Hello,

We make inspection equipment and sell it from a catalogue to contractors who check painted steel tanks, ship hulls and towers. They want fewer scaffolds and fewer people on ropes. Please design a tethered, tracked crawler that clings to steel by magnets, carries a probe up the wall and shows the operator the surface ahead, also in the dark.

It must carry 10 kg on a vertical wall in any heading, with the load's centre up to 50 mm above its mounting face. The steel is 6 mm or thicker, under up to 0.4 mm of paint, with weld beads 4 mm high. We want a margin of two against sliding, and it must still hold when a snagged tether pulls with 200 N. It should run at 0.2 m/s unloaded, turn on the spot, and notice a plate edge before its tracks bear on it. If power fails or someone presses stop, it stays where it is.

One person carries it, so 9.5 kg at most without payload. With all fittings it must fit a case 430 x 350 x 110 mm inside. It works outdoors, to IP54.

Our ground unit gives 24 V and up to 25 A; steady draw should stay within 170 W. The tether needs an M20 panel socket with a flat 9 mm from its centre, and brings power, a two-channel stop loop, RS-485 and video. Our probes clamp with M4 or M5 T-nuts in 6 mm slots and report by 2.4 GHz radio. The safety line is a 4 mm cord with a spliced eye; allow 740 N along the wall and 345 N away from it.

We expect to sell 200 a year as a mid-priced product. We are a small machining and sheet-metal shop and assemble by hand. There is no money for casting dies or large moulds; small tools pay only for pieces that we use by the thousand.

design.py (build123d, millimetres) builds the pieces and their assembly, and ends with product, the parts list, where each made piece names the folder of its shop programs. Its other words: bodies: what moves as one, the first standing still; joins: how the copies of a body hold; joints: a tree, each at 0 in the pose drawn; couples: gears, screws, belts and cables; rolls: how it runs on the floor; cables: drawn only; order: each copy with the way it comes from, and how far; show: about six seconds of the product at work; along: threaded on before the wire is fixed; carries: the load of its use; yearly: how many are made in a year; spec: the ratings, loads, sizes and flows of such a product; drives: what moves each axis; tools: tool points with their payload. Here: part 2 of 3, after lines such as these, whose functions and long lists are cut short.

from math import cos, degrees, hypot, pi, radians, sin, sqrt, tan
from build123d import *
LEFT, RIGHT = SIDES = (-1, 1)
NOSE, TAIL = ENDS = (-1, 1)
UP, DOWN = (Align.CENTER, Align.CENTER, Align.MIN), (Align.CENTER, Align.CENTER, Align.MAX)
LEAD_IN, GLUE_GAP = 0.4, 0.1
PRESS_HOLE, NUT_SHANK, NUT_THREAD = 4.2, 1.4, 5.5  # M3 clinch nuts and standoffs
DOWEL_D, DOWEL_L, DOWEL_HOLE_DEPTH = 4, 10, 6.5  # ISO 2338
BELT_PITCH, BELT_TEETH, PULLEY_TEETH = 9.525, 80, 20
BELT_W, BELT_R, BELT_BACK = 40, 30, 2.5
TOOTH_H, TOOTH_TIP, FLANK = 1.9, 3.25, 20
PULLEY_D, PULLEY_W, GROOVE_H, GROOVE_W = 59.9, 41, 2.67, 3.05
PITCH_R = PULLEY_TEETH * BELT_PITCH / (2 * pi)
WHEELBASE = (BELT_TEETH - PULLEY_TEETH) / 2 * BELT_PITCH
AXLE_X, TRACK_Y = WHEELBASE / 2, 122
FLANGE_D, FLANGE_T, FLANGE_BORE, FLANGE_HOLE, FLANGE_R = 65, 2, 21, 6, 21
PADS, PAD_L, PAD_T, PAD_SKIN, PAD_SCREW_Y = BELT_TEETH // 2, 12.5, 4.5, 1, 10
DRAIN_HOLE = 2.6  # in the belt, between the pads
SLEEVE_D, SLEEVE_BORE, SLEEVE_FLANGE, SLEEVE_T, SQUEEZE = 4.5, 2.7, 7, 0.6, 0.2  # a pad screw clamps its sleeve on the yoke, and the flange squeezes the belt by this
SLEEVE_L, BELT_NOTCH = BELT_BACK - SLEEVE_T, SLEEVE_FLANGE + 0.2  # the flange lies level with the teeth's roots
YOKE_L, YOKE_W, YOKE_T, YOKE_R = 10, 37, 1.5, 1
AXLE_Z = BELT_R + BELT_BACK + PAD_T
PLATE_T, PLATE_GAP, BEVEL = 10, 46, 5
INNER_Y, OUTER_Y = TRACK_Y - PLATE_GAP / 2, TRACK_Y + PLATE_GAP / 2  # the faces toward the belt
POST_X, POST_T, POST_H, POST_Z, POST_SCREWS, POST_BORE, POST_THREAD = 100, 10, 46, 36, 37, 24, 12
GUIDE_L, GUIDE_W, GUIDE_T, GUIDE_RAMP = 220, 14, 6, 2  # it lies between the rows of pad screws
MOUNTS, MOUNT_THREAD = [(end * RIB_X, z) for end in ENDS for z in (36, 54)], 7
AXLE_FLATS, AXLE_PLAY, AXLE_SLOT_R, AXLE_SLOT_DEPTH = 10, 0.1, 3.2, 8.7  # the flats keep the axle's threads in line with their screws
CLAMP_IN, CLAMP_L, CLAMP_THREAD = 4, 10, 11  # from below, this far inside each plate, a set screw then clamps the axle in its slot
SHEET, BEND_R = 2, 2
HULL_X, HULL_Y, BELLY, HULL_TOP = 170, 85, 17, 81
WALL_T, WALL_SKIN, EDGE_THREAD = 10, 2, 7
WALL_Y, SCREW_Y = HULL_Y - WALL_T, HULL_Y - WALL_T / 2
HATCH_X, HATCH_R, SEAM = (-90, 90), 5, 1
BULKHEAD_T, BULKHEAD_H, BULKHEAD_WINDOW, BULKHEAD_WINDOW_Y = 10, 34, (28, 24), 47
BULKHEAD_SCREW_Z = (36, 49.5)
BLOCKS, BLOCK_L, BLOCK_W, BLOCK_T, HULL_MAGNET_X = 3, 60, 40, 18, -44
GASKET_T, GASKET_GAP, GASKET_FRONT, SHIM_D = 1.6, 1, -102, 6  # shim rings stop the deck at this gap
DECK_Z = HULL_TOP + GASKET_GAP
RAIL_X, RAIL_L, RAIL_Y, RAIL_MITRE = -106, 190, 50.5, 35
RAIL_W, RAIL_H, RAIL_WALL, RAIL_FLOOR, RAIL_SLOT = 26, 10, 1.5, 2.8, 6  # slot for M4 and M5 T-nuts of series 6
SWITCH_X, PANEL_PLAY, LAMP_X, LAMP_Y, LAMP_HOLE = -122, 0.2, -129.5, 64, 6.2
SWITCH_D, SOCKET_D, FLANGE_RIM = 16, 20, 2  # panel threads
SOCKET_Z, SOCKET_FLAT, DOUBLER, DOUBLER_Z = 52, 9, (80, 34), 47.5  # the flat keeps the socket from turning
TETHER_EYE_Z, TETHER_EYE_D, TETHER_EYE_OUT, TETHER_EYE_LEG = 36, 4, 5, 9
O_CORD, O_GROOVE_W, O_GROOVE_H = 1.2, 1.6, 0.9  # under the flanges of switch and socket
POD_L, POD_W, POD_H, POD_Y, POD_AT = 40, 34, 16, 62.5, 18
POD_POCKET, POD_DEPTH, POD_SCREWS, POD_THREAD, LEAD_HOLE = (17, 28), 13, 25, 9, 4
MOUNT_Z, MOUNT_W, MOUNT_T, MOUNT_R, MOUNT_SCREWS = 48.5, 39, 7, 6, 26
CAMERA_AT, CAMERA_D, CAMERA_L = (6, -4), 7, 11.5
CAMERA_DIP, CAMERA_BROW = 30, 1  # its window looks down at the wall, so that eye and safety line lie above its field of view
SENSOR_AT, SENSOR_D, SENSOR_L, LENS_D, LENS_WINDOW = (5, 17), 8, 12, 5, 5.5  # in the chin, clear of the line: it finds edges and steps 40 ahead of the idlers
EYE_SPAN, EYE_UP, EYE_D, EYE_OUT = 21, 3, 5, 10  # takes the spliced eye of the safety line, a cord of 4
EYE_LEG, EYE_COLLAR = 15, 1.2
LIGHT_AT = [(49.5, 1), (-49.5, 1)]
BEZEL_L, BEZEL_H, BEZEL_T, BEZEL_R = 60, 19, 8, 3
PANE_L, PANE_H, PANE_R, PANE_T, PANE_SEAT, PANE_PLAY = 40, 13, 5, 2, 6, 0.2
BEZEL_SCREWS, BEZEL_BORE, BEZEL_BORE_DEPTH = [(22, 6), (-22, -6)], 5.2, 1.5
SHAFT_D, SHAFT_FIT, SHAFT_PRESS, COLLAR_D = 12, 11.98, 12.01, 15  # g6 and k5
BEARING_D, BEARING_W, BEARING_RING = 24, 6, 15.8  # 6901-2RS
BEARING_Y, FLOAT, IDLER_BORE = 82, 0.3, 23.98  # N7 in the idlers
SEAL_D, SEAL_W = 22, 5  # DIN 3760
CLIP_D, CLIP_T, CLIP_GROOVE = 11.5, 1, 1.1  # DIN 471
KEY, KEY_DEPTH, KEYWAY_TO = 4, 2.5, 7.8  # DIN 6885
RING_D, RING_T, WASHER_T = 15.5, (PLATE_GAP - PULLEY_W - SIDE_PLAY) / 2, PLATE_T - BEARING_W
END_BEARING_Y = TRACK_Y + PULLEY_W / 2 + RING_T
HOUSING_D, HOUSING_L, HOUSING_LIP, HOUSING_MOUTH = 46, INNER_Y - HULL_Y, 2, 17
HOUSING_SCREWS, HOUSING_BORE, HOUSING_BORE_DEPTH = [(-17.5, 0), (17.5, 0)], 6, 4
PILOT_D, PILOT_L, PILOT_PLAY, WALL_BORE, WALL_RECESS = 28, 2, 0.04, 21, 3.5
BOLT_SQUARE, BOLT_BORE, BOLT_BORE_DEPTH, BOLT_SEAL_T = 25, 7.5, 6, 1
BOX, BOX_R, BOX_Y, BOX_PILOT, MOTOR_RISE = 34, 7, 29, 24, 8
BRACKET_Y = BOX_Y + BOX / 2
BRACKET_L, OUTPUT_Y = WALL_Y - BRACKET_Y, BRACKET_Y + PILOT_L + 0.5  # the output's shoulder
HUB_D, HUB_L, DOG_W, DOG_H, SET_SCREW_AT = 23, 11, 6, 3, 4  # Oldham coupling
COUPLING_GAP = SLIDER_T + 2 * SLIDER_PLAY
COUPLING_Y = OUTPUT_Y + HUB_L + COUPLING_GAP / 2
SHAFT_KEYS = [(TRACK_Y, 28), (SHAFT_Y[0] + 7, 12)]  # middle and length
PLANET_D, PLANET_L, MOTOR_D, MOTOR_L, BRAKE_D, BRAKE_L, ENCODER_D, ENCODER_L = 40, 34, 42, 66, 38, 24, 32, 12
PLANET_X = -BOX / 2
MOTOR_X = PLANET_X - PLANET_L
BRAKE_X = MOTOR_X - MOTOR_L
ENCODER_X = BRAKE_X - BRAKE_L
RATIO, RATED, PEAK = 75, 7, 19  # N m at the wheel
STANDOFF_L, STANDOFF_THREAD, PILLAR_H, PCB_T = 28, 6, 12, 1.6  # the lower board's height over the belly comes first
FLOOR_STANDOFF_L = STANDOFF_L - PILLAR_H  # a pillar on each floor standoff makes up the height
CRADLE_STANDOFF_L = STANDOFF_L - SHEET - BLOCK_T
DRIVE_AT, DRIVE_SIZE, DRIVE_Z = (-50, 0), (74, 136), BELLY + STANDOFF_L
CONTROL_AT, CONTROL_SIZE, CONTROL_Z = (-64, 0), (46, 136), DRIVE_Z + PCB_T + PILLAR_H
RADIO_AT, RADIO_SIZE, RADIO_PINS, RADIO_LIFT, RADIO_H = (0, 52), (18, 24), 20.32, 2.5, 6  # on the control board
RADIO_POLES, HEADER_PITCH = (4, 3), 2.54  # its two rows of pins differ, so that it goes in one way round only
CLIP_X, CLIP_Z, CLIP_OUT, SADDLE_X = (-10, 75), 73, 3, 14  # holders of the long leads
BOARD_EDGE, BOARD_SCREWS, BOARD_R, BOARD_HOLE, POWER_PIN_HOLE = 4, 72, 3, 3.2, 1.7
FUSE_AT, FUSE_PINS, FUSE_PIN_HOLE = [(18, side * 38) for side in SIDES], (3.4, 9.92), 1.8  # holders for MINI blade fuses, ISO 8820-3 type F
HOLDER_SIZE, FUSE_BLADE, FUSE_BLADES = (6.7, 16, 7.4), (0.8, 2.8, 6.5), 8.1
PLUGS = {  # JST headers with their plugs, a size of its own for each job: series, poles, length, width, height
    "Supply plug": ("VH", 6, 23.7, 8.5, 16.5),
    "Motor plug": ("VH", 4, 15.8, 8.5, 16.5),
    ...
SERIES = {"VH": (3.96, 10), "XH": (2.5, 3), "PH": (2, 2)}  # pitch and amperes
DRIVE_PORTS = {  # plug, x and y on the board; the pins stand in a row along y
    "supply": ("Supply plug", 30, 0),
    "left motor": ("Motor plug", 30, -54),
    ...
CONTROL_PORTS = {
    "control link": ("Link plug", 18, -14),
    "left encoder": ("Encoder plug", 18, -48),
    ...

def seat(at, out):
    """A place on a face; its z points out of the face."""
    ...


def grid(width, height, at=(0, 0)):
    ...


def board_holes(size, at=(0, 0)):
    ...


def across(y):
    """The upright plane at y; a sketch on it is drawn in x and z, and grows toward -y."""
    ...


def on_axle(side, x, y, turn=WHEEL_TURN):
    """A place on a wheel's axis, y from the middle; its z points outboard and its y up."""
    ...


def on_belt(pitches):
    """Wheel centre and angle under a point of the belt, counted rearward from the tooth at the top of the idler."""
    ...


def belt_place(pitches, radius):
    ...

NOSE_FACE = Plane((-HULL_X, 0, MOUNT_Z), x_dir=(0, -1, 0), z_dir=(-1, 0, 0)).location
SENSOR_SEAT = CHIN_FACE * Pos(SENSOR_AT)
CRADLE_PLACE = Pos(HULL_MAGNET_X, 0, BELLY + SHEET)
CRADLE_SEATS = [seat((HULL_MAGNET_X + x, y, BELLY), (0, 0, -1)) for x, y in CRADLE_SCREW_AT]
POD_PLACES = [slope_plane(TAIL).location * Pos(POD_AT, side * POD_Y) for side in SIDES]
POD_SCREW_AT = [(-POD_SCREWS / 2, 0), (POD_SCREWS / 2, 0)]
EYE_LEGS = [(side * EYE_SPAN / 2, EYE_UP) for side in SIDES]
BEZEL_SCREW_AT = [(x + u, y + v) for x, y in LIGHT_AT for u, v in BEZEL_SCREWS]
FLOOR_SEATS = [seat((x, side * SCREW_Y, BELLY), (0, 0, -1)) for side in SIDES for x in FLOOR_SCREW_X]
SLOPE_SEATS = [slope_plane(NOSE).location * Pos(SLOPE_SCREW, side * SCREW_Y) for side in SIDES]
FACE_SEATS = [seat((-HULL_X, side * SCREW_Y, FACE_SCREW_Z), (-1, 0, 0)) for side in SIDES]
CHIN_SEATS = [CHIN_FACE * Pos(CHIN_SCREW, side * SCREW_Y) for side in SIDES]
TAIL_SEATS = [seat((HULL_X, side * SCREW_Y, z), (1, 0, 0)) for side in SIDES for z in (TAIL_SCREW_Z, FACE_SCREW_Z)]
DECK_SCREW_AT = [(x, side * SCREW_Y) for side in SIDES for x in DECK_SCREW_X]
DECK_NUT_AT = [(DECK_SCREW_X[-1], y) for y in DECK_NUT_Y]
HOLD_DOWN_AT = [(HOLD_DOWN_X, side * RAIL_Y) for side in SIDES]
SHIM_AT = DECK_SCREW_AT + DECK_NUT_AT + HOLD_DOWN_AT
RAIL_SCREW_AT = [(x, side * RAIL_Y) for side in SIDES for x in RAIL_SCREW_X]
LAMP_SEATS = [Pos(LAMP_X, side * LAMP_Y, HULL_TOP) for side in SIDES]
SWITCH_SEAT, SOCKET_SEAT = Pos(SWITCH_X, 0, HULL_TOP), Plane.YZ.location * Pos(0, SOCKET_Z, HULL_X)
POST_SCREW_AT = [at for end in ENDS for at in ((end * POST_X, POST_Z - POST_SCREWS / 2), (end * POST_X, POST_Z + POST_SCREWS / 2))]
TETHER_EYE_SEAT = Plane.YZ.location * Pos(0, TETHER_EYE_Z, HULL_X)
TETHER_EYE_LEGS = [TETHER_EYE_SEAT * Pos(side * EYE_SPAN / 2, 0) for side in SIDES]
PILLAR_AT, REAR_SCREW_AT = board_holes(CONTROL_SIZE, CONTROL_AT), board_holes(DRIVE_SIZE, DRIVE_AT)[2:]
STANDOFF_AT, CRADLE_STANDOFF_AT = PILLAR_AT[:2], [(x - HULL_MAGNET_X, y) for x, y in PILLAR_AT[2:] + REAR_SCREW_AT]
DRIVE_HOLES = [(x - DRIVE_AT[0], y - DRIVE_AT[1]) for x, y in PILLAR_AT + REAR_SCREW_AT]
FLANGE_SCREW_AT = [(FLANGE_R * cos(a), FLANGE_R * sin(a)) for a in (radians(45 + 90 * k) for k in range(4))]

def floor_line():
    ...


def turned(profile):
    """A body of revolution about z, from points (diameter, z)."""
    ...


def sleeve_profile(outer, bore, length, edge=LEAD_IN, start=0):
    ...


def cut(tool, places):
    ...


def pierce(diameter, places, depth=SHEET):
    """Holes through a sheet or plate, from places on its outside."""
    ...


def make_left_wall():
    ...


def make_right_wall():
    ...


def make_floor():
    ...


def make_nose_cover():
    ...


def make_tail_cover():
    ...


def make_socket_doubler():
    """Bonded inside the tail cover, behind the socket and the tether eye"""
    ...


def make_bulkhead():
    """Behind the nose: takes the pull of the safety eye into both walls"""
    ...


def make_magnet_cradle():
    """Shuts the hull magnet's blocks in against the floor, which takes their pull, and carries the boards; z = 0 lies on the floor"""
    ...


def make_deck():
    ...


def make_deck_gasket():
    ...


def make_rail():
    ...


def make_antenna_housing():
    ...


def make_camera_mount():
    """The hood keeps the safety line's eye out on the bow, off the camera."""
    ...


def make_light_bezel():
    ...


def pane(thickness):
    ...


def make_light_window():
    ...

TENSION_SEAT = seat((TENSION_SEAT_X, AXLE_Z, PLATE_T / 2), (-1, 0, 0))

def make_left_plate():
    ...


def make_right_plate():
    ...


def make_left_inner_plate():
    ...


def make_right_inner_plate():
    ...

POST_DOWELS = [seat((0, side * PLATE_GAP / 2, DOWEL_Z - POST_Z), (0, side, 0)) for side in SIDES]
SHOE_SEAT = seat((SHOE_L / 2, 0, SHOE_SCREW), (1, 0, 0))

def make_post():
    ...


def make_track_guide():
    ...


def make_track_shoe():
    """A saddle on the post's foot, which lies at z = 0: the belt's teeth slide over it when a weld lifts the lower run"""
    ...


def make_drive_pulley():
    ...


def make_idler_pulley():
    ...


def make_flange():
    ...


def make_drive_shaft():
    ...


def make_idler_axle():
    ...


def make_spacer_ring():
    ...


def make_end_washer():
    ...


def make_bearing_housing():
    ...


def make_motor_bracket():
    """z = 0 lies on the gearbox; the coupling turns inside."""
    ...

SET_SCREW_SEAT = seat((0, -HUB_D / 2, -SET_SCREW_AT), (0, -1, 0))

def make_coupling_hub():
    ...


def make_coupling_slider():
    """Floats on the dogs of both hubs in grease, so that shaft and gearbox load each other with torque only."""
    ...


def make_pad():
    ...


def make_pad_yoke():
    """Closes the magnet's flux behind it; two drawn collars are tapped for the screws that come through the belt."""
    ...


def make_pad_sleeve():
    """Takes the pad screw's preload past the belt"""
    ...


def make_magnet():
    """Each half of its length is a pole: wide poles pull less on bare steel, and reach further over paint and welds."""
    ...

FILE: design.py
def belt_holes(first):
    """Each tooth is punched twice, in lanes without cords; every second tooth carries a pad, and is spot-faced for its sleeves."""
    return [belt_place(k, BELT_R + BELT_BACK) * Pos(0, way * PAD_SCREW_Y) for k in range(first, BELT_TEETH, 2) for way in (-1, 1)]


def make_belt():
    root, base = BELT_R + 0.5, TOOTH_TIP / 2 + (TOOTH_H + 0.5) * tan(radians(FLANK))
    with BuildPart() as belt:
        with BuildSketch(Plane.XZ):
            SlotCenterToCenter(WHEELBASE, 2 * (BELT_R + BELT_BACK))
            SlotCenterToCenter(WHEELBASE, 2 * BELT_R, mode=Mode.SUBTRACT)
            with Locations(*[Location((x, 0), -angle) for x, angle in (on_belt(k) for k in range(BELT_TEETH))]):
                Polygon((-TOOTH_TIP / 2, BELT_R - TOOTH_H), (TOOTH_TIP / 2, BELT_R - TOOTH_H), (base, root), (-base, root), align=None)
        extrude(amount=BELT_W / 2, both=True)
        web, through = SLEEVE_L + SQUEEZE, 2 * BELT_BACK
        cut(turned([(0, 0), (SLEEVE_D, 0), (SLEEVE_D, -web), (BELT_NOTCH, -web), (BELT_NOTCH, -through), (0, -through)]), belt_holes(1))
        pierce(DRAIN_HOLE, belt_holes(0), through)
    return belt.part


# ---- Electronics

def bare_board(size, holes):
    with BuildPart() as board:
        with BuildSketch():
            RectangleRounded(*size, BOARD_R)
        extrude(amount=PCB_T)
        pierce(BOARD_HOLE, [(x, y, PCB_T) for x, y in holes], PCB_T)
    return board.part


def make_drive_board():
    with BuildPart() as board:
        add(bare_board(DRIVE_SIZE, DRIVE_HOLES))
        for kind, x, y in DRIVE_PORTS.values():
            series, poles = PLUGS[kind][:2]
            if series == "VH":
                with Locations((x, y, PCB_T)), GridLocations(0, SERIES[series][0], 1, poles):
                    Cylinder(POWER_PIN_HOLE / 2, PCB_T, align=DOWN, mode=Mode.SUBTRACT)
        pierce(FUSE_PIN_HOLE, [(x, y, PCB_T) for at in FUSE_AT for x, y in grid(*FUSE_PINS, at)], PCB_T)
    return board.part


def make_control_board():
    return bare_board(CONTROL_SIZE, board_holes(CONTROL_SIZE))


def make_light_board():
    return pane(PCB_T)


# ---- Bought parts

def make_radio():
    """A screened module on two pin headers."""
    with BuildPart() as radio:
        for side, poles in zip(SIDES, RADIO_POLES):
            with Locations((0, side * RADIO_PINS / 2)):
                Box(poles * HEADER_PITCH, HEADER_PITCH, RADIO_LIFT, align=UP)
        with Locations((0, 0, RADIO_LIFT)):
            Box(*RADIO_SIZE, 1, align=UP)
            Box(15, 16, RADIO_H - RADIO_LIFT, align=UP)
    return radio.part


def make_plug(kind):
    _, _, length, width, height = PLUGS[kind]
    with BuildPart() as plug:
        Box(width, length, 0.7 * height, align=UP)
        Box(width - 1, length - 1, height, align=UP)
        with Locations((width / 2 - 0.5, 0)):
            Box(1, 2, 0.9 * height, align=UP)
    return plug.part


def make_fuse_holder():
    with BuildPart() as holder:
        Box(*HOLDER_SIZE, align=UP)
        with Locations((0, 0, HOLDER_SIZE[2])), GridLocations(0, FUSE_BLADES, 1, 2):
            Box(*FUSE_BLADE, align=DOWN, mode=Mode.SUBTRACT)
    return holder.part


def make_motor_fuse():
    """z = 0 lies on its holder."""
    with BuildPart() as fuse:
        Box(3.8, 10.9, 8.8, align=UP)
        with GridLocations(0, FUSE_BLADES, 1, 2):
            Box(*FUSE_BLADE, align=DOWN)
    return fuse.part


def make_hull_magnet():
    with BuildPart() as block:
        Box(BLOCK_L, BLOCK_W, BLOCK_T, align=UP)
    return block.part


def make_gearbox():
    """x as in the robot, the origin on the output axis; both faces have a pilot and four threads."""
    with BuildPart() as case:
        with BuildSketch(Plane.XZ):
            with Locations((0, MOTOR_RISE / 2)):
                RectangleRounded(BOX, BOX + MOTOR_RISE, BOX_R)
        extrude(amount=BOX / 2, both=True)
        Cylinder((BOX_PILOT - PILOT_PLAY) / 2, BOX + 2 * PILOT_L, rotation=(90, 0, 0))
        with BuildSketch(Plane.YZ.offset(PLANET_X + 2)):
            with Locations((0, MOTOR_RISE)):
                Circle(BOX / 2 - 2)
        extrude(amount=-4)
        with BuildSketch(Plane.YZ.offset(PLANET_X - 2)):
            with Locations((0, MOTOR_RISE)):
                Circle(PLANET_D / 2)
        extrude(amount=2 - PLANET_L)
        Cylinder(COLLAR_D / 2 + 0.05, 2 * BOX, rotation=(90, 0, 0), mode=Mode.SUBTRACT)
        pierce(5.1, [seat((MOTOR_X, 0, MOTOR_RISE), (-1, 0, 0))], -MOTOR_X - 4)
        pierce(4, gearbox_threads(), 10)
    return case.part


def gearbox_threads():
    return [seat((x, side * BOX / 2, z), (0, side, 0)) for side in SIDES for x, z in grid(BOLT_SQUARE, BOLT_SQUARE)]


def make_gearbox_output():
    face, end = OUTPUT_Y - BOX_Y, OUTPUT_Y + HUB_L - BOX_Y
    with BuildPart() as output:
        add(turned([(0, -BOX / 2 - PILOT_L), (COLLAR_D, -BOX / 2 - PILOT_L), (COLLAR_D, face), (SHAFT_FIT, face), (SHAFT_FIT, end - LEAD_IN), (SHAFT_FIT - 2 * LEAD_IN, end), (0, end)]))
        with Locations((0, SHAFT_D / 2 - KEY_DEPTH + KEY / 2, face)):
            Box(KEY, KEY, HUB_L - LEAD_IN, align=UP)
    return output.part


def make_motor_stator():
    """The motor's parts lie along z, from their front faces."""
    return turned([(5.1, 0), (MOTOR_D - 2, 0), (MOTOR_D, 1), (MOTOR_D, MOTOR_L - 1), (MOTOR_D - 2, MOTOR_L), (5.1, MOTOR_L), (5.1, MOTOR_L - 6), (29, MOTOR_L - 6), (29, 6), (5.1, 6)])


def make_motor_rotor():
    tip, end = MOTOR_X + 5.5, MOTOR_L + BRAKE_L + ENCODER_L - 4
    return turned([(0, tip), (5, tip), (5, 6.5), (28, 6.5), (28, 48), (12, 48), (12, MOTOR_L - 6.5), (5, MOTOR_L - 6.5), (5, end), (0, end)])


def make_brake():
    return turned([(5.1, 0), (BRAKE_D, 0), (BRAKE_D, 4), (BRAKE_D - 6, 4), (BRAKE_D - 6, 7), (BRAKE_D, 7), (BRAKE_D, BRAKE_L), (5.1, BRAKE_L)])


def make_encoder():
    return turned([(5.1, 0), (ENCODER_D, 0), (ENCODER_D, ENCODER_L - 2), (ENCODER_D - 4, ENCODER_L), (0, ENCODER_L), (0, ENCODER_L - 3), (5.1, ENCODER_L - 3)])


def make_key(length):
    with BuildPart() as key:
        with BuildSketch(Plane.YZ):
            SlotOverall(length, KEY, rotation=90)
        extrude(amount=KEY)
    return key.part


def ring(outer, bore, length):
    with BuildPart() as part:
        with BuildSketch():
            Circle(outer / 2)
            Circle(bore / 2, mode=Mode.SUBTRACT)
        extrude(amount=length)
    return part.part


def make_inner_ring():
    return ring(BEARING_RING, SHAFT_D, BEARING_W)


def make_outer_ring():
    return turned(sleeve_profile(BEARING_D, BEARING_RING + 0.1, BEARING_W, 0.3))


def make_shaft_seal():
    return turned([(SEAL_D, 0), (SEAL_D, SEAL_W), (COLLAR_D + 1, SEAL_W), (COLLAR_D, SEAL_W - 2), (COLLAR_D, 1), (COLLAR_D + 2.5, 1), (COLLAR_D + 2.5, SEAL_W - 1.5), (SEAL_D - 2, SEAL_W - 1.5), (SEAL_D - 2, 0)])


def make_circlip():
    with BuildPart() as clip:
        with BuildSketch():
            with Locations((-0.4, 0)):
                Circle(7.4)
            with Locations((7.3, 2.2), (7.3, -2.2)):
                Circle(1.7)
                Circle(0.85, mode=Mode.SUBTRACT)
            Circle(CLIP_D / 2, mode=Mode.SUBTRACT)
            Rectangle(10, 1.4, align=(Align.MIN, Align.CENTER), mode=Mode.SUBTRACT)
        extrude(amount=CLIP_T)
    return clip.part


def u_bolt(size, out, leg):
    """Its collars bear on z = 0."""
    r = EYE_SPAN / 2
    with BuildPart() as eye:
        with BuildLine(Plane.XZ):
            Line((-r, -leg), (-r, out))
            ThreePointArc((-r, out), (0, out + r), (r, out))
            Line((r, out), (r, -leg))
        with BuildSketch(Plane.XY.offset(-leg)):
            with Locations((-r, 0)):
                Circle(size / 2)
        sweep()
        with Locations((-r, 0), (r, 0)):
            Cylinder(0.75 * size, EYE_COLLAR, align=UP)
    return eye.part


def make_safety_eye():
    return u_bolt(EYE_D, EYE_OUT, EYE_LEG)


def make_tether_eye():
    """The tether's cable grip hooks in here, so that the plug carries none of its weight"""
    return u_bolt(TETHER_EYE_D, TETHER_EYE_OUT, TETHER_EYE_LEG)


def make_camera():
    with BuildPart() as camera:
        add(turned([(0, 0), (CAMERA_D, 0), (CAMERA_D, CAMERA_L - 0.5), (CAMERA_D - 1, CAMERA_L), (0, CAMERA_L)]))
        split(bisect_by=Plane((0, CAMERA_BROW, CAMERA_L), z_dir=(0, -tan(radians(CAMERA_DIP)), 1)), keep=Keep.BOTTOM)
    return camera.part


def make_range_sensor():
    """Its shoulder is bonded on the floor's lip, at z = 0."""
    return turned([(0, -SENSOR_L), (SENSOR_D, -SENSOR_L), (SENSOR_D, 0), (LENS_D - GLUE_GAP, 0), (LENS_D - GLUE_GAP, SHEET - GLUE_GAP), (0, SHEET - GLUE_GAP)])


def panel_flange(size, height):
    groove, rim = size + 2 * O_GROOVE_W, size + 2 * FLANGE_RIM
    return [(size, O_GROOVE_H), (groove, O_GROOVE_H), (groove, 0), (rim, 0), (rim, height)]


def make_panel_seal(size):
    with BuildPart() as seal:
        Torus((size + O_CORD) / 2, O_CORD / 2)
    return seal.part


def make_switch():
    with BuildPart() as switch:
        add(turned([(0, -22), (13, -22), (13, -12), (SWITCH_D, -12), *panel_flange(SWITCH_D, 7), (0, 7)]))
        fillet(switch.edges().sort_by(Axis.Z)[-1], 2)
    return switch.part


def make_status_lamp():
    return turned([(0, -12), (4.5, -12), (4.5, -7), (6, -7), (6, 0), (7.5, 0), (7.5, 2), (4.5, 7), (3, 7), (3, 8.5), (2, 9.2), (0, 9.2)])


def make_tether_socket():
    with BuildPart() as socket:
        add(turned([(0, -14), (17, -14), (17, -8), (SOCKET_D, -8), *panel_flange(SOCKET_D, 2.5), (SOCKET_D, 2.5), (SOCKET_D, 10), (17, 10), (17, 4), (0, 4)]))
        with Locations((0, -SOCKET_FLAT)):
            Box(SOCKET_D, 2, 8, align=(Align.CENTER, Align.MAX, Align.MAX), mode=Mode.SUBTRACT)
    return socket.part


def make_antenna():
    with BuildPart() as patch:
        with BuildSketch():
            RectangleRounded(15, 15, 2)
        extrude(amount=-4)
    return patch.part


def make_grommet():
    """For the tail cover's sheet, which lies below z = 0."""
    return turned([(1.5, 1), (6, 1), (6, 0), (LEAD_HOLE, 0), (LEAD_HOLE, -SHEET), (6, -SHEET), (6, -SHEET - 1), (1.5, -SHEET - 1)])


def make_cable_clip():
    with BuildPart() as clip:
        Box(10, 8, 1, align=UP)
        with BuildSketch(Plane.YZ):
            with Locations((0, CLIP_OUT)):
                RectangleRounded(4, 4.5, 1)
                Circle(1.1, mode=Mode.SUBTRACT)
        extrude(amount=2, both=True)
    return clip.part


def make_wire_saddle():
    with BuildPart() as saddle:
        Box(9, 18, 1.5, align=UP)
        with BuildSketch(Plane.YZ):
            Rectangle(5, 30, align=(Align.CENTER, Align.MIN))
            with Locations((0, 42)):
                RectangleRounded(18, 26, 3)
                RectangleRounded(15, 23, 1.5, mode=Mode.SUBTRACT)
        extrude(amount=2, both=True)
    return saddle.part


def make_seam_sealant():
    """Fills the groove between the floor's lip, the end cover and the walls."""
    (x, z), step, back = floor_line()[-1], SHEET / sqrt(2), HULL_X - SHEET
    with BuildPart() as bead:
        with BuildSketch(Plane.XZ) as section:
            Polygon((x, z), (back, z + back - x), (back, z + back - x + 2 * step), (x - step, z + step), align=None)
            fillet(section.vertices().group_by(Axis.X)[-1].sort_by(Axis.Y)[0], BEND_R)
        extrude(amount=HULL_Y, both=True)
    return bead.part


def make_joint_sealant():
    """Fills the joint between the arms of the two end covers."""
    with BuildPart() as bead:
        Box(SEAM, WALL_T, SHEET, align=DOWN)
    return bead.part


def make_nut(size, flats, height):
    with BuildPart() as nut:
        with BuildSketch():
            RegularPolygon(flats / 2, 6, major_radius=False)
            Circle(size / 2, mode=Mode.SUBTRACT)
        extrude(amount=height)
    return nut.part


def make_clinch_nut():
    """Blind, so that no water follows the screw."""
    return turned([(3, -NUT_SHANK), (4.22, -NUT_SHANK), (4.22, 0), (6.35, 0), (6.35, 1.5), (4.2, 1.5), (4.2, 8.2), (0, 8.2), (0, 7), (3, 7)])


def make_standoff(length):
    """Blind, so that the floor stays tight and no screw reaches a magnet."""
    return turned([(0, 0), (PRESS_HOLE, 0), (PRESS_HOLE, length), (3, length), (3, length - STANDOFF_THREAD - 1), (0, length - STANDOFF_THREAD - 1)])


def make_pillar():
    with BuildPart() as pillar:
        add(make_nut(3, 5.5, PILLAR_H))
        add(turned([(0, -STANDOFF_THREAD), (3, -STANDOFF_THREAD), (3, 0), (4, 0), (4, PILLAR_H - STANDOFF_THREAD - 1), (0, PILLAR_H - STANDOFF_THREAD - 1)]))
    return pillar.part


def make_dowel():
    return turned([(0, 0), (DOWEL_D - 0.8, 0), (DOWEL_D, 0.4), (DOWEL_D, DOWEL_L - 0.4), (DOWEL_D - 0.8, DOWEL_L), (0, DOWEL_L)])


def screw(profile, key, top, depth):
    with BuildPart() as part:
        add(profile)
        with BuildSketch(Plane.XY.offset(top)):
            RegularPolygon(key / 2, 6, major_radius=False)
        extrude(amount=-depth, mode=Mode.SUBTRACT)
    return part.part


def make_button_screw(size, length):
    head, high, key = {2.5: (4.7, 1.4, 1.5), 3: (5.7, 1.65, 2), 4: (7.6, 2.2, 2.5)}[size]
    with BuildPart() as blank:
        with BuildSketch(Plane.XZ):
            with BuildLine():
                Polyline((0.65 * key, high), (0, high), (0, -length), (size / 2, -length), (size / 2, 0), (head / 2, 0), (head / 2, 0.15 * high))
                RadiusArc((head / 2, 0.15 * high), (0.65 * key, high), -0.6 * head)
            make_face()
        revolve(axis=Axis.Z)
    return screw(blank.part, key, high, 0.6 * high)


def make_cap_screw(size, length):
    head, key = {3: (5.5, 2.5), 4: (7, 3)}[size]
    return screw(turned([(0, -length), (size, -length), (size, 0), (head, 0), (head, 0.9 * size), (0.9 * head, size), (0, size)]), key, size, size / 2)


def make_countersunk_screw(size, length):
    return screw(turned([(0, -length), (size, -length), (size, -0.62 * size), (2.24 * size, 0), (0, 0)]), (size + 1) / 2, 0, 0.4 * size)


def make_set_screw(length):
    return screw(turned([(0, -length), (3, -length), (4, 0.5 - length), (4, 0), (0, 0)]), 2, 0, 2)


# ---- Assembly

def port_place(name):
    board, z = (DRIVE_AT, DRIVE_Z) if name in DRIVE_PORTS else (CONTROL_AT, CONTROL_Z)
    return Pos(board[0] + PORTS[name][1], board[1] + PORTS[name][2], z + PCB_T)


def plugged(kind):
    plug = make_plug(kind)
    return [port_place(name) * plug for name in PORTS_OF[kind]]


def motor_place(side, x):
    return Plane((AXLE_X + x, side * BOX_Y, AXLE_Z + MOTOR_RISE), x_dir=(0, 1, 0), z_dir=(-1, 0, 0)).location


PORTS = DRIVE_PORTS | CONTROL_PORTS
PORTS_OF = {kind: [name for name in PORTS if PORTS[name][0] == kind] for kind in PLUGS}
FLIP = Rot(180, 0, 0)
WHEELS = [on_axle(side, x, TRACK_Y) for side in SIDES for x in (AXLE_X, -AXLE_X)]  # left drive, left idler, right drive, right idler
SHAFTS = [on_axle(side, AXLE_X, 0) for side in SIDES]
HUBS = [on_axle(side, AXLE_X, 0, 0) for side in SIDES]
COUPLING_HUBS = [shaft * Pos(0, 0, COUPLING_Y) * turn * Pos(0, 0, -COUPLING_GAP / 2) for shaft in SHAFTS for turn in (Rot(0, 0, 90), FLIP)]  # on the gearbox, on the shaft
BOLT_SEATS = [hub * Pos(x, y, INNER_Y - BOLT_BORE_DEPTH) for hub in HUBS for x, y in grid(BOLT_SQUARE, BOLT_SQUARE)]
IDLERS = [on_axle(side, -AXLE_X, TRACK_Y, 0) for side in SIDES]
FLANGES = [wheel * turn * Pos(0, 0, PULLEY_W / 2) for wheel in WHEELS for turn in (FLIP, Pos())]
BEARINGS = [place for shaft, idler in zip(SHAFTS, IDLERS) for place in (
    shaft * Pos(0, 0, BEARING_Y), shaft * Pos(0, 0, END_BEARING_Y), idler * Pos(0, 0, -PULLEY_W / 2), idler * Pos(0, 0, PULLEY_W / 2 - BEARING_W))]
RINGS = [place for shaft, idler in zip(SHAFTS, IDLERS) for place in (
    shaft * Pos(0, 0, END_BEARING_Y - RING_T), idler * Pos(0, 0, -PULLEY_W / 2 - RING_T), idler * Pos(0, 0, PULLEY_W / 2))]
BELTS = [Location((0, side * TRACK_Y, AXLE_Z), 90 + 90 * side) for side in SIDES]
PAD_PLACES = [belt * belt_place(2 * k + 1, BELT_R + BELT_BACK) for belt in BELTS for k in range(PADS)]
INNER_FRAMES = [across(side * (INNER_Y - PLATE_T / 2) + PLATE_T / 2).location for side in SIDES]
OUTER_FRAMES = [across(side * (OUTER_Y + PLATE_T / 2) + PLATE_T / 2).location for side in SIDES]
POSTS = [Pos(end * POST_X, side * TRACK_Y, POST_Z) for side in SIDES for end in ENDS]
SHOES = [post * Pos(0, 0, -POST_H / 2) for post in POSTS]
RADIO_PLACE = Pos(CONTROL_AT[0] + RADIO_AT[0], CONTROL_AT[1] + RADIO_AT[1], CONTROL_Z + PCB_T)
PAD_SCREW_SEATS = [place * Pos(0, way * PAD_SCREW_Y) * FLIP for place in PAD_PLACES for way in (-1, 1)]
CLAMP_SEATS = [seat((-AXLE_X, side * y, AXLE_Z - AXLE_FLATS / 2 - CLAMP_L), (0, 0, -1)) for side in SIDES for y in (INNER_Y - CLAMP_IN, OUTER_Y + CLAMP_IN)]
FUSE_PLACES = [Pos(DRIVE_AT[0] + x, DRIVE_AT[1] + y, DRIVE_Z + PCB_T) for x, y in FUSE_AT]
POST_TOP = POST_Z + POST_H / 2
DECK_TOP = DECK_Z + SHEET


def outboard(side, x, y, z):
    return seat((x, side * y, z), (0, side, 0))


if __name__ == "__main__":
    rail, pod, patch, bezel, window, light_board = make_rail(), make_antenna_housing(), make_antenna(), make_light_bezel(), make_light_window(), make_light_board()
    post, guide, shoe, dowel, hub, slider = make_post(), make_track_guide(), make_track_shoe(), make_dowel(), make_coupling_hub(), make_coupling_slider()
    drive_pulley, idler_pulley, flange, shaft, axle = make_drive_pulley(), make_idler_pulley(), make_flange(), make_drive_shaft(), make_idler_axle()
    spacer_ring, end_washer, housing, bracket = make_spacer_ring(), make_end_washer(), make_bearing_housing(), make_motor_bracket()
    belt, pad, yoke, magnet = make_belt(), make_pad(), make_pad_yoke(), make_magnet()
    gearbox, output, stator, rotor, brake, encoder = make_gearbox(), make_gearbox_output(), make_motor_stator(), make_motor_rotor(), make_brake(), make_encoder()
    inner_ring, outer_ring, seal, circlip, lamp = make_inner_ring(), make_outer_ring(), make_shaft_seal(), make_circlip(), make_status_lamp()
    wheel_key, coupling_key = (make_key(length) for _, length in SHAFT_KEYS)
    button = {length: make_button_screw(3, length) for length in (6, 8, 10, 12)}
    sunk = {size: make_countersunk_screw(*size) for size in ((3, 8), (3, 16), (4, 12), (4, 16), (4, 20), (5, 16))}
    cap = {size: make_cap_screw(*size) for size in ((3, 16), (4, 20), (4, 30), (4, 55))}
    pad_screw, bezel_screw, post_screw, set_screw = make_button_screw(2.5, 5), make_button_screw(2.5, 16), make_button_screw(4, 20), make_set_screw(5)
    block, sleeve, clamp_screw, fuse_holder, fuse = make_hull_magnet(), make_pad_sleeve(), make_set_screw(CLAMP_L), make_fuse_holder(), make_motor_fuse()
    clinch_nut, standoff, cradle_standoff, pillar, light_plug = make_clinch_nut(), make_standoff(FLOOR_STANDOFF_L), make_standoff(CRADLE_STANDOFF_L), make_pillar(), make_plug("Light plug")
    grommet, sealant, joint_sealant = make_grommet(), make_seam_sealant(), make_joint_sealant()
    shim, bolt_seal, cable_clip = ring(SHIM_D, 3.1, GASKET_GAP), ring(7, 4.1, BOLT_SEAL_T), make_cable_clip()
    nut_4, nut_5, lamp_nut = make_nut(4, 7, 3.2), make_nut(5, 8, 6.2), make_nut(6, 8, 2)
    behind = Pos(0, 0, -SHEET) * FLIP
    assembly = Compound(children=[
        Location() * make_floor(),  # Floor-1
        Location() * make_left_wall(),  # Left wall-1
        Location() * make_right_wall(),  # Right wall-1
        NOSE_FACE * Pos(0, 0, -SHEET) * make_bulkhead(),  # Bulkhead-1
        *[Rot(0, 0, 90 - 90 * end) * sealant for end in ENDS],  # Seam sealant
        *[Pos(0, side * SCREW_Y, HULL_TOP) * joint_sealant for side in SIDES],  # Joint sealant
        Location() * make_nose_cover(),  # Nose cover-1
        Location() * make_tail_cover(),  # Tail cover-1
        Pos(0, 0, HULL_TOP - (GASKET_T - GASKET_GAP) / 2) * make_deck_gasket(),  # Deck gasket-1
        Pos(0, 0, DECK_Z) * make_deck(),  # Deck-1
        *[Pos(RAIL_X, side * RAIL_Y, DECK_TOP) * rail for side in SIDES],  # Rail
        *[place * sunk[3, 8] for place in FLOOR_SEATS],  # Floor screw

        CRADLE_PLACE * make_magnet_cradle(),  # Magnet cradle-1
        *[CRADLE_PLACE * Pos(0, (k - (BLOCKS - 1) / 2) * BLOCK_W) * block for k in range(BLOCKS)],  # Hull magnet
        *[place * sunk[3, 8] for place in CRADLE_SEATS],  # Cradle screw
        *[outboard(side, SHEET + BULKHEAD_T / 2 - HULL_X, HULL_Y, z) * sunk[3, 16] for side in SIDES for z in BULKHEAD_SCREW_Z],  # Bulkhead screw
        *[place * button[8] for place in SLOPE_SEATS + FACE_SEATS + TAIL_SEATS],  # Cover screw
        *[place * button[10] for place in CHIN_SEATS],  # Chin screw
        *[Pos(x, y, HULL_TOP) * shim for x, y in SHIM_AT],  # Deck shim
        *[Pos(x, y, DECK_TOP) * button[10] for x, y in DECK_SCREW_AT],  # Deck screw
        *[Pos(x, y, DECK_TOP) * button[8] for x, y in DECK_NUT_AT],  # Rear deck screw
        *[Pos(x, y, DECK_TOP + RAIL_FLOOR) * button[10] for x, y in HOLD_DOWN_AT],  # Front deck screw
        *[Pos(x, y, DECK_TOP + RAIL_FLOOR) * button[8] for x, y in RAIL_SCREW_AT],  # Rail screw
        *[Pos(x, y, DECK_TOP) * behind * clinch_nut for x, y in RAIL_SCREW_AT],  # Rail nut
        *[Pos(x, y, HULL_TOP) * behind * clinch_nut for x, y in DECK_NUT_AT],  # Rear deck nut
        *[Pos(x, y, HULL_TOP) * behind * clinch_nut for x, y in HOLD_DOWN_AT],  # Front deck nut
        *[place * grommet for place in POD_PLACES],  # Grommet
        *[place * pod for place in POD_PLACES],  # Antenna housing
        *[place * Pos(0, 0, POD_DEPTH) * patch for place in POD_PLACES],  # Antenna
        *[place * Pos(at) * behind * button[10] for place in POD_PLACES for at in POD_SCREW_AT],  # Antenna screw
        SOCKET_SEAT * make_tether_socket(),  # Tether socket-1
        SWITCH_SEAT * make_switch(),  # Switch-1
        SWITCH_SEAT * Pos(0, 0, O_GROOVE_H / 2) * make_panel_seal(SWITCH_D),  # Panel seal-1
        SOCKET_SEAT * Pos(0, 0, O_GROOVE_H / 2) * make_panel_seal(SOCKET_D),  # Socket seal-1
        SOCKET_SEAT * Pos(0, DOUBLER_Z - SOCKET_Z, -2 * SHEET) * make_socket_doubler(),  # Socket doubler-1
        TETHER_EYE_SEAT * make_tether_eye(),  # Tether eye-1
        *[place * Pos(0, 0, -SHEET) * behind * nut_4 for place in TETHER_EYE_LEGS],  # Tether eye nut
        SWITCH_SEAT * behind * make_nut(SWITCH_D, 19, 3),  # Panel nut-1
        SOCKET_SEAT * Pos(0, 0, -SHEET) * behind * make_nut(SOCKET_D, 23, 3),  # Socket nut-1
        *[place * lamp for place in LAMP_SEATS],  # Status lamp
        *[place * behind * lamp_nut for place in LAMP_SEATS],  # Lamp nut
        NOSE_FACE * make_camera_mount(),  # Camera mount-1
        NOSE_FACE * Pos(CAMERA_AT) * make_camera(),  # Camera-1
        SENSOR_SEAT * Pos(0, 0, -2 * SHEET) * make_range_sensor(),  # Range sensor-1
        *[NOSE_FACE * Pos(x, y, MOUNT_T) * sunk[5, 16] for x, y in grid(MOUNT_SCREWS, MOUNT_SCREWS)],  # Camera mount screw
        NOSE_FACE * Pos(0, EYE_UP, MOUNT_T) * make_safety_eye(),  # Safety eye-1
        *[NOSE_FACE * Pos(at) * FLIP * nut_5 for at in EYE_LEGS],  # Eye nut
        *[NOSE_FACE * Pos(at) * bezel for at in LIGHT_AT],  # Light bezel
        *[NOSE_FACE * Pos(*at, PANE_SEAT - PANE_T) * window for at in LIGHT_AT],  # Light window
        *[NOSE_FACE * Pos(at) * light_board for at in LIGHT_AT],  # Light board
        *[NOSE_FACE * Pos(at) * FLIP * Rot(0, 0, 90) * light_plug for at in LIGHT_AT],  # Light plug
        *[NOSE_FACE * Pos(x, y, BEZEL_T - BEZEL_BORE_DEPTH) * bezel_screw for x, y in BEZEL_SCREW_AT],  # Bezel screw
        *[Pos(x, y, BELLY) * standoff for x, y in STANDOFF_AT],  # Standoff
        *[Pos(x, y, DRIVE_Z - PILLAR_H) * pillar for x, y in STANDOFF_AT],  # Lower pillar
        *[CRADLE_PLACE * Pos(x, y, BLOCK_T) * cradle_standoff for x, y in CRADLE_STANDOFF_AT],  # Cradle standoff
        Pos(*DRIVE_AT, DRIVE_Z) * make_drive_board(),  # Drive board-1
        *[place * fuse_holder for place in FUSE_PLACES],  # Fuse holder
        *[place * Pos(0, 0, HOLDER_SIZE[2]) * fuse for place in FUSE_PLACES],  # Motor fuse
        *[Pos(x, y, DRIVE_Z + PCB_T) * pillar for x, y in PILLAR_AT],  # Pillar
        Pos(*CONTROL_AT, CONTROL_Z) * make_control_board(),  # Control board-1
        RADIO_PLACE * make_radio(),  # Radio-1
        *[Pos(x, y, z + PCB_T) * button[6] for at, z in ((PILLAR_AT, CONTROL_Z), (REAR_SCREW_AT, DRIVE_Z)) for x, y in at],  # Board screw
        *plugged("Supply plug"),  # Supply plug
        *plugged("Motor plug"),  # Motor plug
        *plugged("Stop plug"),  # Stop plug
        *plugged("Light lead plug"),  # Light lead plug
        *plugged("Lamp plug"),  # Lamp plug
        *plugged("Encoder plug"),  # Encoder plug
        *plugged("Camera plug"),  # Camera plug
        *plugged("Sensor plug"),  # Sensor plug
        *plugged("Data plug"),  # Data plug
        *plugged("Link plug"),  # Link plug
        *[Plane((x, side * WALL_Y, CLIP_Z), (1, 0, 0), (0, -side, 0)).location * cable_clip for side in SIDES for x in CLIP_X],  # Cable clip
        Pos(SADDLE_X, 0, BELLY + SHEET) * make_wire_saddle(),  # Wire saddle-1
        *[Pos(AXLE_X, side * BOX_Y, AXLE_Z) * gearbox for side in SIDES],  # Gearbox
        *[place * Pos(0, 0, BOX_Y) * output for place in SHAFTS],  # Gearbox output
        *[motor_place(side, MOTOR_X) * stator for side in SIDES],  # Motor stator
        *[motor_place(side, MOTOR_X) * rotor for side in SIDES],  # Motor rotor
        *[motor_place(side, BRAKE_X) * brake for side in SIDES],  # Brake
        *[motor_place(side, ENCODER_X) * encoder for side in SIDES],  # Encoder
        *[place * Pos(0, 0, BRACKET_Y) * bracket for place in HUBS],  # Motor bracket
        *[place * hub for place in COUPLING_HUBS],  # Coupling hub
        *[place * Pos(0, 0, COUPLING_Y) * slider for place in SHAFTS],  # Coupling slider
        *[place * SET_SCREW_SEAT * Pos(0, 0, -0.5) * set_screw for place in COUPLING_HUBS],  # Set screw
        *[place * Pos(0, 0, HULL_Y) * housing for place in HUBS],  # Bearing housing
        *[place * Pos(x, y, INNER_Y - HOUSING_BORE_DEPTH) * cap[3, 16] for place in HUBS for x, y in HOUSING_SCREWS],  # Housing screw
        *[place * Pos(0, 0, INNER_Y - HOUSING_LIP - SEAL_W) * seal for place in HUBS],  # Shaft seal
        *[place * bolt_seal for place in BOLT_SEATS],  # Bolt seal
        *[place * Pos(0, 0, BOLT_SEAL_T) * cap[4, 55] for place in BOLT_SEATS],  # Drive bolt
        *[place * shaft for place in SHAFTS],  # Drive shaft
        *[place * Pos(0, 0, BEARING_Y - CLIP_T) * circlip for place in SHAFTS],  # Circlip
        *[place * Pos(SHAFT_D / 2 - KEY_DEPTH, 0, SHAFT_KEYS[0][0]) * wheel_key for place in SHAFTS],  # Wheel key
        *[place * Pos(SHAFT_D / 2 - KEY_DEPTH, 0, SHAFT_KEYS[1][0]) * coupling_key for place in SHAFTS],  # Coupling key
        *[place * inner_ring for place in BEARINGS],  # Inner ring
        *[place * outer_ring for place in BEARINGS],  # Outer ring
        *[place * spacer_ring for place in RINGS],  # Spacer ring
        *[place * Pos(0, 0, END_BEARING_Y + BEARING_W) * end_washer for place in SHAFTS],  # End washer
        *[place * Pos(0, 0, END_BEARING_Y + BEARING_W + WASHER_T) * sunk[4, 12] for place in SHAFTS],  # End screw
        *[place * drive_pulley for place in WHEELS[::2]],  # Drive pulley
        *[place * idler_pulley for place in WHEELS[1::2]],  # Idler pulley
        *[place * axle for place in IDLERS],  # Idler axle
        *[place * flange for place in FLANGES],  # Flange
        *[place * Pos(x, y, FLANGE_T) * sunk[3, 8] for place in FLANGES for x, y in FLANGE_SCREW_AT],  # Flange screw
        across(PLATE_T - INNER_Y).location * make_left_inner_plate(),  # Left inner plate-1
        across(INNER_Y - PLATE_T).location * make_right_inner_plate(),  # Right inner plate-1
        across(-OUTER_Y).location * make_left_plate(),  # Left plate-1
        across(OUTER_Y).location * make_right_plate(),  # Right plate-1
        *[outboard(side, x, INNER_Y, z) * cap[4, 20] for side in SIDES for x, z in MOUNTS],  # Frame screw
        *[place * post for place in POSTS],  # Post
        *[place * at * Pos(0, 0, -DOWEL_L / 2) * dowel for place in POSTS for at in POST_DOWELS],  # Dowel
        *[place * shoe for place in SHOES],  # Track shoe
        *[place * SHOE_SEAT * button[12] for place in SHOES],  # Shoe screw
        *[outboard(side, x, INNER_Y - PLATE_T, z) * FLIP * post_screw for side in SIDES for x, z in POST_SCREW_AT],  # Post screw
        *[outboard(side, x, OUTER_Y + PLATE_T, z) * sunk[4, 20] for side in SIDES for x, z in POST_SCREW_AT],  # Plate screw
        *[frame * TENSION_SEAT * cap[4, 30] for frames in zip(INNER_FRAMES, OUTER_FRAMES) for frame in frames],  # Tension screw
        *[place * clamp_screw for place in CLAMP_SEATS],  # Axle clamp screw
        *[Pos(0, side * TRACK_Y, POST_TOP) * guide for side in SIDES],  # Track guide
        *[Pos(end * POST_X, side * TRACK_Y, POST_TOP + GUIDE_T) * sunk[4, 16] for side in SIDES for end in ENDS],  # Guide screw
        *[place * belt for place in BELTS],  # Belt
        *[place * yoke for place in PAD_PLACES],  # Pad yoke
        *[place * Pos(0, 0, YOKE_T) * magnet for place in PAD_PLACES],  # Magnet
        *[place * pad for place in PAD_PLACES],  # Pad
        *[place * sleeve for place in PAD_SCREW_SEATS],  # Pad sleeve
        *[place * Pos(0, 0, BELT_BACK) * pad_screw for place in PAD_SCREW_SEATS],  # Pad screw
    ])


# ---- Product

def copies(name, count, block=0):
    """The names of a run of copies; the left side's come first."""
    return [f"{name}-{block * count + k + 1}" for k in range(count)]


def xyz(vector):
    return [round(v, 3) for v in vector]


def out_of(place):
    return xyz(Plane(place).z_dir)


def put(names, way=None, travel=40, **more):
    step = {"put": [names] if isinstance(names, str) else names, **more}
    return step | {"from": list(way), "travel": travel} if way else step


def group(name, steps, way=None, travel=40, **more):
    return [{"group": name, "steps": steps}, put("@" + name, way, travel, **more)]


def made(name, material, finish, **more):
    return {name: {"folder": name.lower().replace(" ", "_"), "material": material, "finish": finish, **more}}


def bought(name, what, finish="stainless steel", **more):
    return {name: {"bought": what, "finish": finish, **more}}


def thread(male, d, pitch, start, end):
    return {"male": male, "d": d, "pitch": pitch, "from": xyz(start), "to": xyz(end)}


def lead(d, finish, start, leaves, points, end, arrives):
    """A cable inside the hull, through these points."""
    path = [Vector(start), *map(Vector, points), Vector(end)]
    ways = [Vector(leaves), *((b - a).normalized() + (c - b).normalized() for a, b, c in zip(path, path[1:], path[2:])), Vector(arrives)]
    return {"d": d, "finish": finish, "through": [["hull", xyz(p), xyz(w.normalized())] for p, w in zip(path, ways)]}


def top_of(port):
    return port_place(port).position + Vector(0, 0, PLUGS[PORTS[port][0]][4])


def over(port, dx, dy, dz):
    return top_of(port) + Vector(dx, dy, dz)


def to_port(d, finish, start, leaves, points, port):
    """The cable sweeps down into its plug."""
    return lead(d, finish, start, leaves, points, top_of(port), (0, 0, -1))


X, Z = (1, 0, 0), (0, 0, 1)
FORWARD, BELOW = (-1, 0, 0), (0, 0, -1)
NAMES = {LEFT: "left", RIGHT: "right"}
ALU, ALU_SHEET, STAINLESS, BRONZE = "aluminium 6061-T6", "aluminium 5052-H32", "stainless steel 303", "phosphor bronze"
SHAFT_STEEL = "stainless steel 420"  # drive shafts and coupling hubs: EN 10088-3 1.4021 +QT800, bar that is sold hardened and tempered
BRIGHT, GREY, BLACK = "aluminium", "#8a8d90 anodised aluminium", "#252525 anodised aluminium"
GEARMOTOR = f"right-angle planetary gearbox {RATIO}:1, {RATED} N m and 41 W at its output, 22 N m peak, with DC motor 24 V 3.1 A, thermistor on its brush carrier, spring-applied brake 0.3 N m and optical encoder"
BEARING = "sealed stainless ball bearing 6901-2RS, 12 x 24 x 6"
MOTOR_PARTS = ("Gearbox", "Gearbox output", "Motor stator", "Motor rotor", "Brake", "Encoder")
MOTOR_Z = AXLE_Z + MOTOR_RISE
WHEEL_SPEED = round(degrees(200 / PITCH_R))  # 0.2 m/s


def plugs_on(ports):
    return [f"{kind}-{k + 1}" for kind, names in PORTS_OF.items() for k, name in enumerate(names) if name in ports]


def side_bodies(side):
    k = SIDES.index(side)
    inner, outer = copies("Inner ring", 4, k), copies("Outer ring", 4, k)
    single = ("Gearbox output", "Coupling slider", "Drive shaft", "Circlip", "Wheel key", "Coupling key", "Drive pulley", "End washer", "End screw")
    return {
        f"{NAMES[side]} wheel": [f"{name}-{k + 1}" for name in single] + copies("Coupling hub", 2, k) + copies("Set screw", 2, k) + inner[:2]
        + copies("Spacer ring", 3, k)[:1] + copies("Flange", 2, 2 * k) + copies("Flange screw", 8, 2 * k),
        f"{NAMES[side]} idler": [f"Idler pulley-{k + 1}", *outer[2:]] + copies("Flange", 2, 2 * k + 1) + copies("Flange screw", 8, 2 * k + 1),
        f"{NAMES[side]} rotor": [f"Motor rotor-{k + 1}"],
    }


def side_joins(side):
    k, n = SIDES.index(side), SIDES.index(side) + 1
    inner, outer = copies("Inner ring", 4, k), copies("Outer ring", 4, k)
    return [[inner[0], f"Drive shaft-{n}", "press"], [outer[2], f"Idler pulley-{n}", "press"], [outer[3], f"Idler pulley-{n}", "press"],
            [f"Shaft seal-{n}", f"Bearing housing-{n}", "press"], [f"Circlip-{n}", f"Drive shaft-{n}", "snap"],
            [f"Light window-{n}", f"Light bezel-{n}", "glue"], [f"Light plug-{n}", f"Light board-{n}", "solder"],
            [f"Antenna-{n}", f"Antenna housing-{n}", "glue"], [f"Grommet-{n}", "Tail cover-1", "snap"],
            *[[dowel, post, "press"] for j, post in enumerate(copies("Post", 2, k)) for dowel in copies("Dowel", 2, 2 * k + j)],
            [f"Light board-{n}", "Nose cover-1", "glue"],  # by an insulating thermal tape that peels off
            *[[clip, f"{NAMES[side].title()} wall-1", "glue"] for clip in copies("Cable clip", 2, k)]]


def sealed_pairs():
    """The faces and screw heads that are bedded in sealant."""
    pairs = [(name, "Nose cover-1") for name in ("Floor-1", "Seam sealant-1", "Camera mount-1", *copies("Light bezel", 2), *copies("Status lamp", 2))]
    pairs += [(name, "Tail cover-1") for name in ("Floor-1", "Seam sealant-2", "Tether eye-1", *copies("Antenna housing", 2))]
    pairs += [(name, "Floor-1") for name in copies("Seam sealant", 2) + copies("Cradle screw", 4)] + [(name, "Camera mount-1") for name in ("Safety eye-1", *copies("Camera mount screw", 4))]
    for k, side in enumerate(SIDES):
        on_wall = "Floor-1", "Nose cover-1", "Tail cover-1", f"Joint sealant-{k + 1}", f"Bearing housing-{k + 1}", *copies("Bulkhead screw", 2, k)
        pairs += [(name, f"{NAMES[side].title()} wall-1") for name in on_wall]
    return pairs


def side_joints(side):
    name = NAMES[side]
    hinge = lambda joint, body, at, axis: {"name": f"{name} {joint}", "type": "hinge", "on": "hull", "moves": f"{name} {body}", "at": at, "axis": axis}
    return [hinge("drive", "wheel", [AXLE_X, side * TRACK_Y, AXLE_Z], [0, -1, 0]), hinge("idler", "idler", [-AXLE_X, side * TRACK_Y, AXLE_Z], [0, -1, 0]),
            hinge("rotor", "rotor", [AXLE_X + MOTOR_X, side * BOX_Y, MOTOR_Z], [side, 0, 0])]


def side_couples(side):
    name, n = NAMES[side], SIDES.index(side) + 1
    return [{"follows": f"{name} idler", "drive": f"{name} drive", "between": [f"Idler pulley-{n}", f"Drive pulley-{n}"], "belt": f"Belt-{n}"},
            {"follows": f"{name} rotor", "drive": f"{name} drive", "ratio": RATIO, "between": [f"Motor rotor-{n}", f"Gearbox output-{n}"], "unit": True}]


def drive_steps(side):
    """The shaft's housing is screwed on and sealed by itself; the gearmotor then slides onto the dogs of the shaft's hub."""
    k, n, name, out, back = SIDES.index(side), SIDES.index(side) + 1, NAMES[side], (0, side, 0), (0, -side, 0)
    hubs, set_screws, radial = copies("Coupling hub", 2, k), copies("Set screw", 2, k), xyz(Plane(SHAFTS[k]).x_dir)
    hub_steps = lambda j, way: [put(hubs[j], way, 20), put(set_screws[j], out_of(COUPLING_HUBS[2 * k + j] * SET_SCREW_SEAT), 60)]
    return [
        *group(f"{name} drive shaft", [put(f"Bearing housing-{n}"), put(f"Shaft seal-{n}", back), put(f"Drive shaft-{n}", out, 60),
                                       put([f"Inner ring-{4 * k + 1}", f"Outer ring-{4 * k + 1}"], back), put(f"Circlip-{n}", back),
                                       put([f"Coupling key-{n}", f"Wheel key-{n}"], radial)], out, 60),
        put(copies("Housing screw", 2, k), out, 80), *hub_steps(1, back),
        *group(f"{name} gearmotor", [put([f"{part}-{n}" for part in MOTOR_PARTS]), *hub_steps(0, out), put(f"Motor bracket-{n}", out, 50), put(f"Coupling slider-{n}", out)],
               path=[[0, -14.5 * side, 0], [0, 0, 90]]),
        put(copies("Bolt seal", 4, k), out), put(copies("Drive bolt", 4, k), out, 120),
    ]


def flange_steps(k, way):
    return [put(f"Flange-{k + 1}", way), put(copies("Flange screw", 4, k), way)]


def belt_steps(k):
    """Yoke, magnet and rubber are bonded at a bench into one spare part, which two screws hold from the belt's toothed side, through sleeves. Pads that face the same way go on in one step."""
    ways = {}
    for i in range(k * PADS, (k + 1) * PADS):
        ways.setdefault(tuple(out_of(PAD_PLACES[i])), []).append(i)
    steps = [put(f"Belt-{k + 1}")]
    for way, pads in ways.items():
        yokes, magnets, caps = ([f"{name}-{i + 1}" for i in pads] for name in ("Pad yoke", "Magnet", "Pad"))
        steps += [*group(f"pads {pads[0] + 1}", [put(yokes), put(magnets, way, 15), put(caps, way, 15)], way, 15),
                  *[put([name for i in pads for name in copies(kind, 2, i)], [-v for v in way], 15) for kind in ("Pad sleeve", "Pad screw")]]
    return steps


def post_steps(j, out):
    dowels = [put(name, (0, side, 0)) for name, side in zip(copies("Dowel", 2, j), SIDES)]
    return group(f"post {j + 1}", [put(f"Post-{j + 1}"), *dowels, put(f"Track shoe-{j + 1}", BELOW), put(f"Shoe screw-{j + 1}", X)], out)


def track_steps(side):
    k, n, name, out, back = SIDES.index(side), SIDES.index(side) + 1, NAMES[side], (0, side, 0), (0, -side, 0)
    inner, outer, rings, tension = copies("Inner ring", 4, k), copies("Outer ring", 4, k), copies("Spacer ring", 3, k), copies("Tension screw", 2, k)
    return [
        *group(f"{name} track frame", [put(f"{name.title()} inner plate-1"), *[step for j in (2 * k, 2 * k + 1) for step in post_steps(j, out)], put(copies("Post screw", 4, k), back),
                                       put(f"Track guide-{n}", Z), put(copies("Guide screw", 2, k), Z)], out, 90),
        put(copies("Frame screw", 4, k), out, 90),
        *group(f"{name} drive wheel", [put(f"Drive pulley-{n}"), *flange_steps(4 * k, back)], out, 70),
        *group(f"{name} idler wheel", [put(f"Idler pulley-{n}"), put([inner[2], outer[2]], back), put(f"Idler axle-{n}", out, 70), put([inner[3], outer[3]], out),
                                       *flange_steps(4 * k + 2, back), put(rings[1], back)], out, 70),
        *group(f"{name} belt", belt_steps(k), out, 70), *flange_steps(4 * k + 1, out), *flange_steps(4 * k + 3, out),
        put([rings[0], rings[2]], out), put([inner[1], outer[1]], out), put(f"{name.title()} plate-1", out), put(copies("Plate screw", 4, k), out),
        put(f"End washer-{n}", out), put(f"End screw-{n}", out), put(tension, FORWARD, 70), put(copies("Axle clamp screw", 2, k), BELOW),
    ]


def side_cables(side):
    name, k, y = NAMES[side], SIDES.index(side), side * BOX_Y
    pod, light = POD_PLACES[k], NOSE_FACE * Pos(LIGHT_AT[k])
    under, along = -Plane(pod).z_dir, side * (WALL_Y - CLIP_OUT)
    radio = RADIO_PLACE.position + Vector(0, 5 * side, RADIO_H)
    motor = top_of(f"{name} motor")
    return [
        lead(3.5, "red rubber", (AXLE_X + BRAKE_X + 6, y + side * MOTOR_D / 2, MOTOR_Z), (0, side, 0), [(19, side * 64, 53), motor + Vector(12, 7 * side, 12)], motor + Vector(0, 4 * side, 0), BELOW),
        lead(2, "black rubber", (AXLE_X + ENCODER_X + 8, y + side * BRAKE_D / 2, MOTOR_Z), (0, side, 0), [(2, side * 56, 53), motor + Vector(9, 0, 8)], motor - Vector(0, side, 0), BELOW),
        to_port(2.5, "grey rubber", (AXLE_X + ENCODER_X - ENCODER_L / 2, y, MOTOR_Z + ENCODER_D / 2), Z, [(-18, side * 42, 75), over(f"{name} encoder", 9, 0, 9)], f"{name} encoder"),
        *[lead(1.2, colour, (light * Pos(0, 0, -PLUGS["Light plug"][4])).position + pole, X, [Vector(-125, side * 45, 56) + pole, over(f"{name} light", -7, -side, 6) + pole], top_of(f"{name} light") + pole, BELOW)
          for colour, pole in (("red rubber", Vector(0, -1, 0)), ("black rubber", Vector(0, 1, 0)))],
        to_port(1.5, "black rubber", (LAMP_X, side * LAMP_Y, HULL_TOP - 12), BELOW, [(-118, side * 63, 61), over(f"{name} lamp", -7, side, 6)], f"{name} lamp"),
        lead(1.2, "black rubber", (pod * Pos(0, 0, POD_DEPTH - 4)).position, under,
             [pod.position + under, pod.position + 5 * under, (140, side * POD_Y, 65), (110, along, 69), *[(x + step, along, CLIP_Z) for x in CLIP_X[::-1] for step in (10, 0, -10)],
              (-52, side * 63, 76), *[(-66, -30, 78), (-66, 36, 77)] * (1 - k)], radio, BELOW),
    ]


product = {
    "name": "Magnetic track crawler for wall inspection",
    "yearly": 200,
    "pieces": {
        **made("Floor", ALU_SHEET, GREY), **made("Left wall", ALU, GREY), **made("Right wall", ALU, GREY), **made("Bulkhead", ALU, BRIGHT),
        **made("Nose cover", ALU_SHEET, GREY), **made("Tail cover", ALU_SHEET, GREY), **made("Deck", ALU_SHEET, GREY), **made("Deck gasket", "foam", "dark grey rubber"),
        **made("Rail", "aluminium 6063-T6", BRIGHT), **made("Antenna housing", "ASA", "black plastic"),
        **made("Camera mount", ALU, BLACK), **made("Light bezel", ALU, BLACK), **made("Light window", "acrylic", "white plastic"),
        **made("Light board", "FR4", "white plastic"), **made("Drive board", "FR4", "green plastic"), **made("Control board", "FR4", "green plastic"),
        **made("Socket doubler", ALU_SHEET, BRIGHT), **made("Coupling hub", SHAFT_STEEL, "stainless steel"), **made("Coupling slider", BRONZE, "bronze"),
        **made("Motor bracket", ALU, BRIGHT), **made("Bearing housing", ALU, BRIGHT), **made("Drive shaft", SHAFT_STEEL, "stainless steel"),
        **made("Spacer ring", STAINLESS, "stainless steel"), **made("End washer", "stainless steel 420", "stainless steel"), **made("Idler axle", STAINLESS, "stainless steel"),
        **made("Drive pulley", ALU, BRIGHT), **made("Idler pulley", ALU, BRIGHT), **made("Flange", ALU_SHEET, BRIGHT),
        **made("Left inner plate", ALU, BRIGHT), **made("Right inner plate", ALU, BRIGHT), **made("Left plate", ALU, BRIGHT), **made("Right plate", ALU, BRIGHT), **made("Post", ALU, BRIGHT),
        **made("Track guide", "acetal (POM)", "grey plastic"), **made("Track shoe", "acetal (POM)", "grey plastic"),
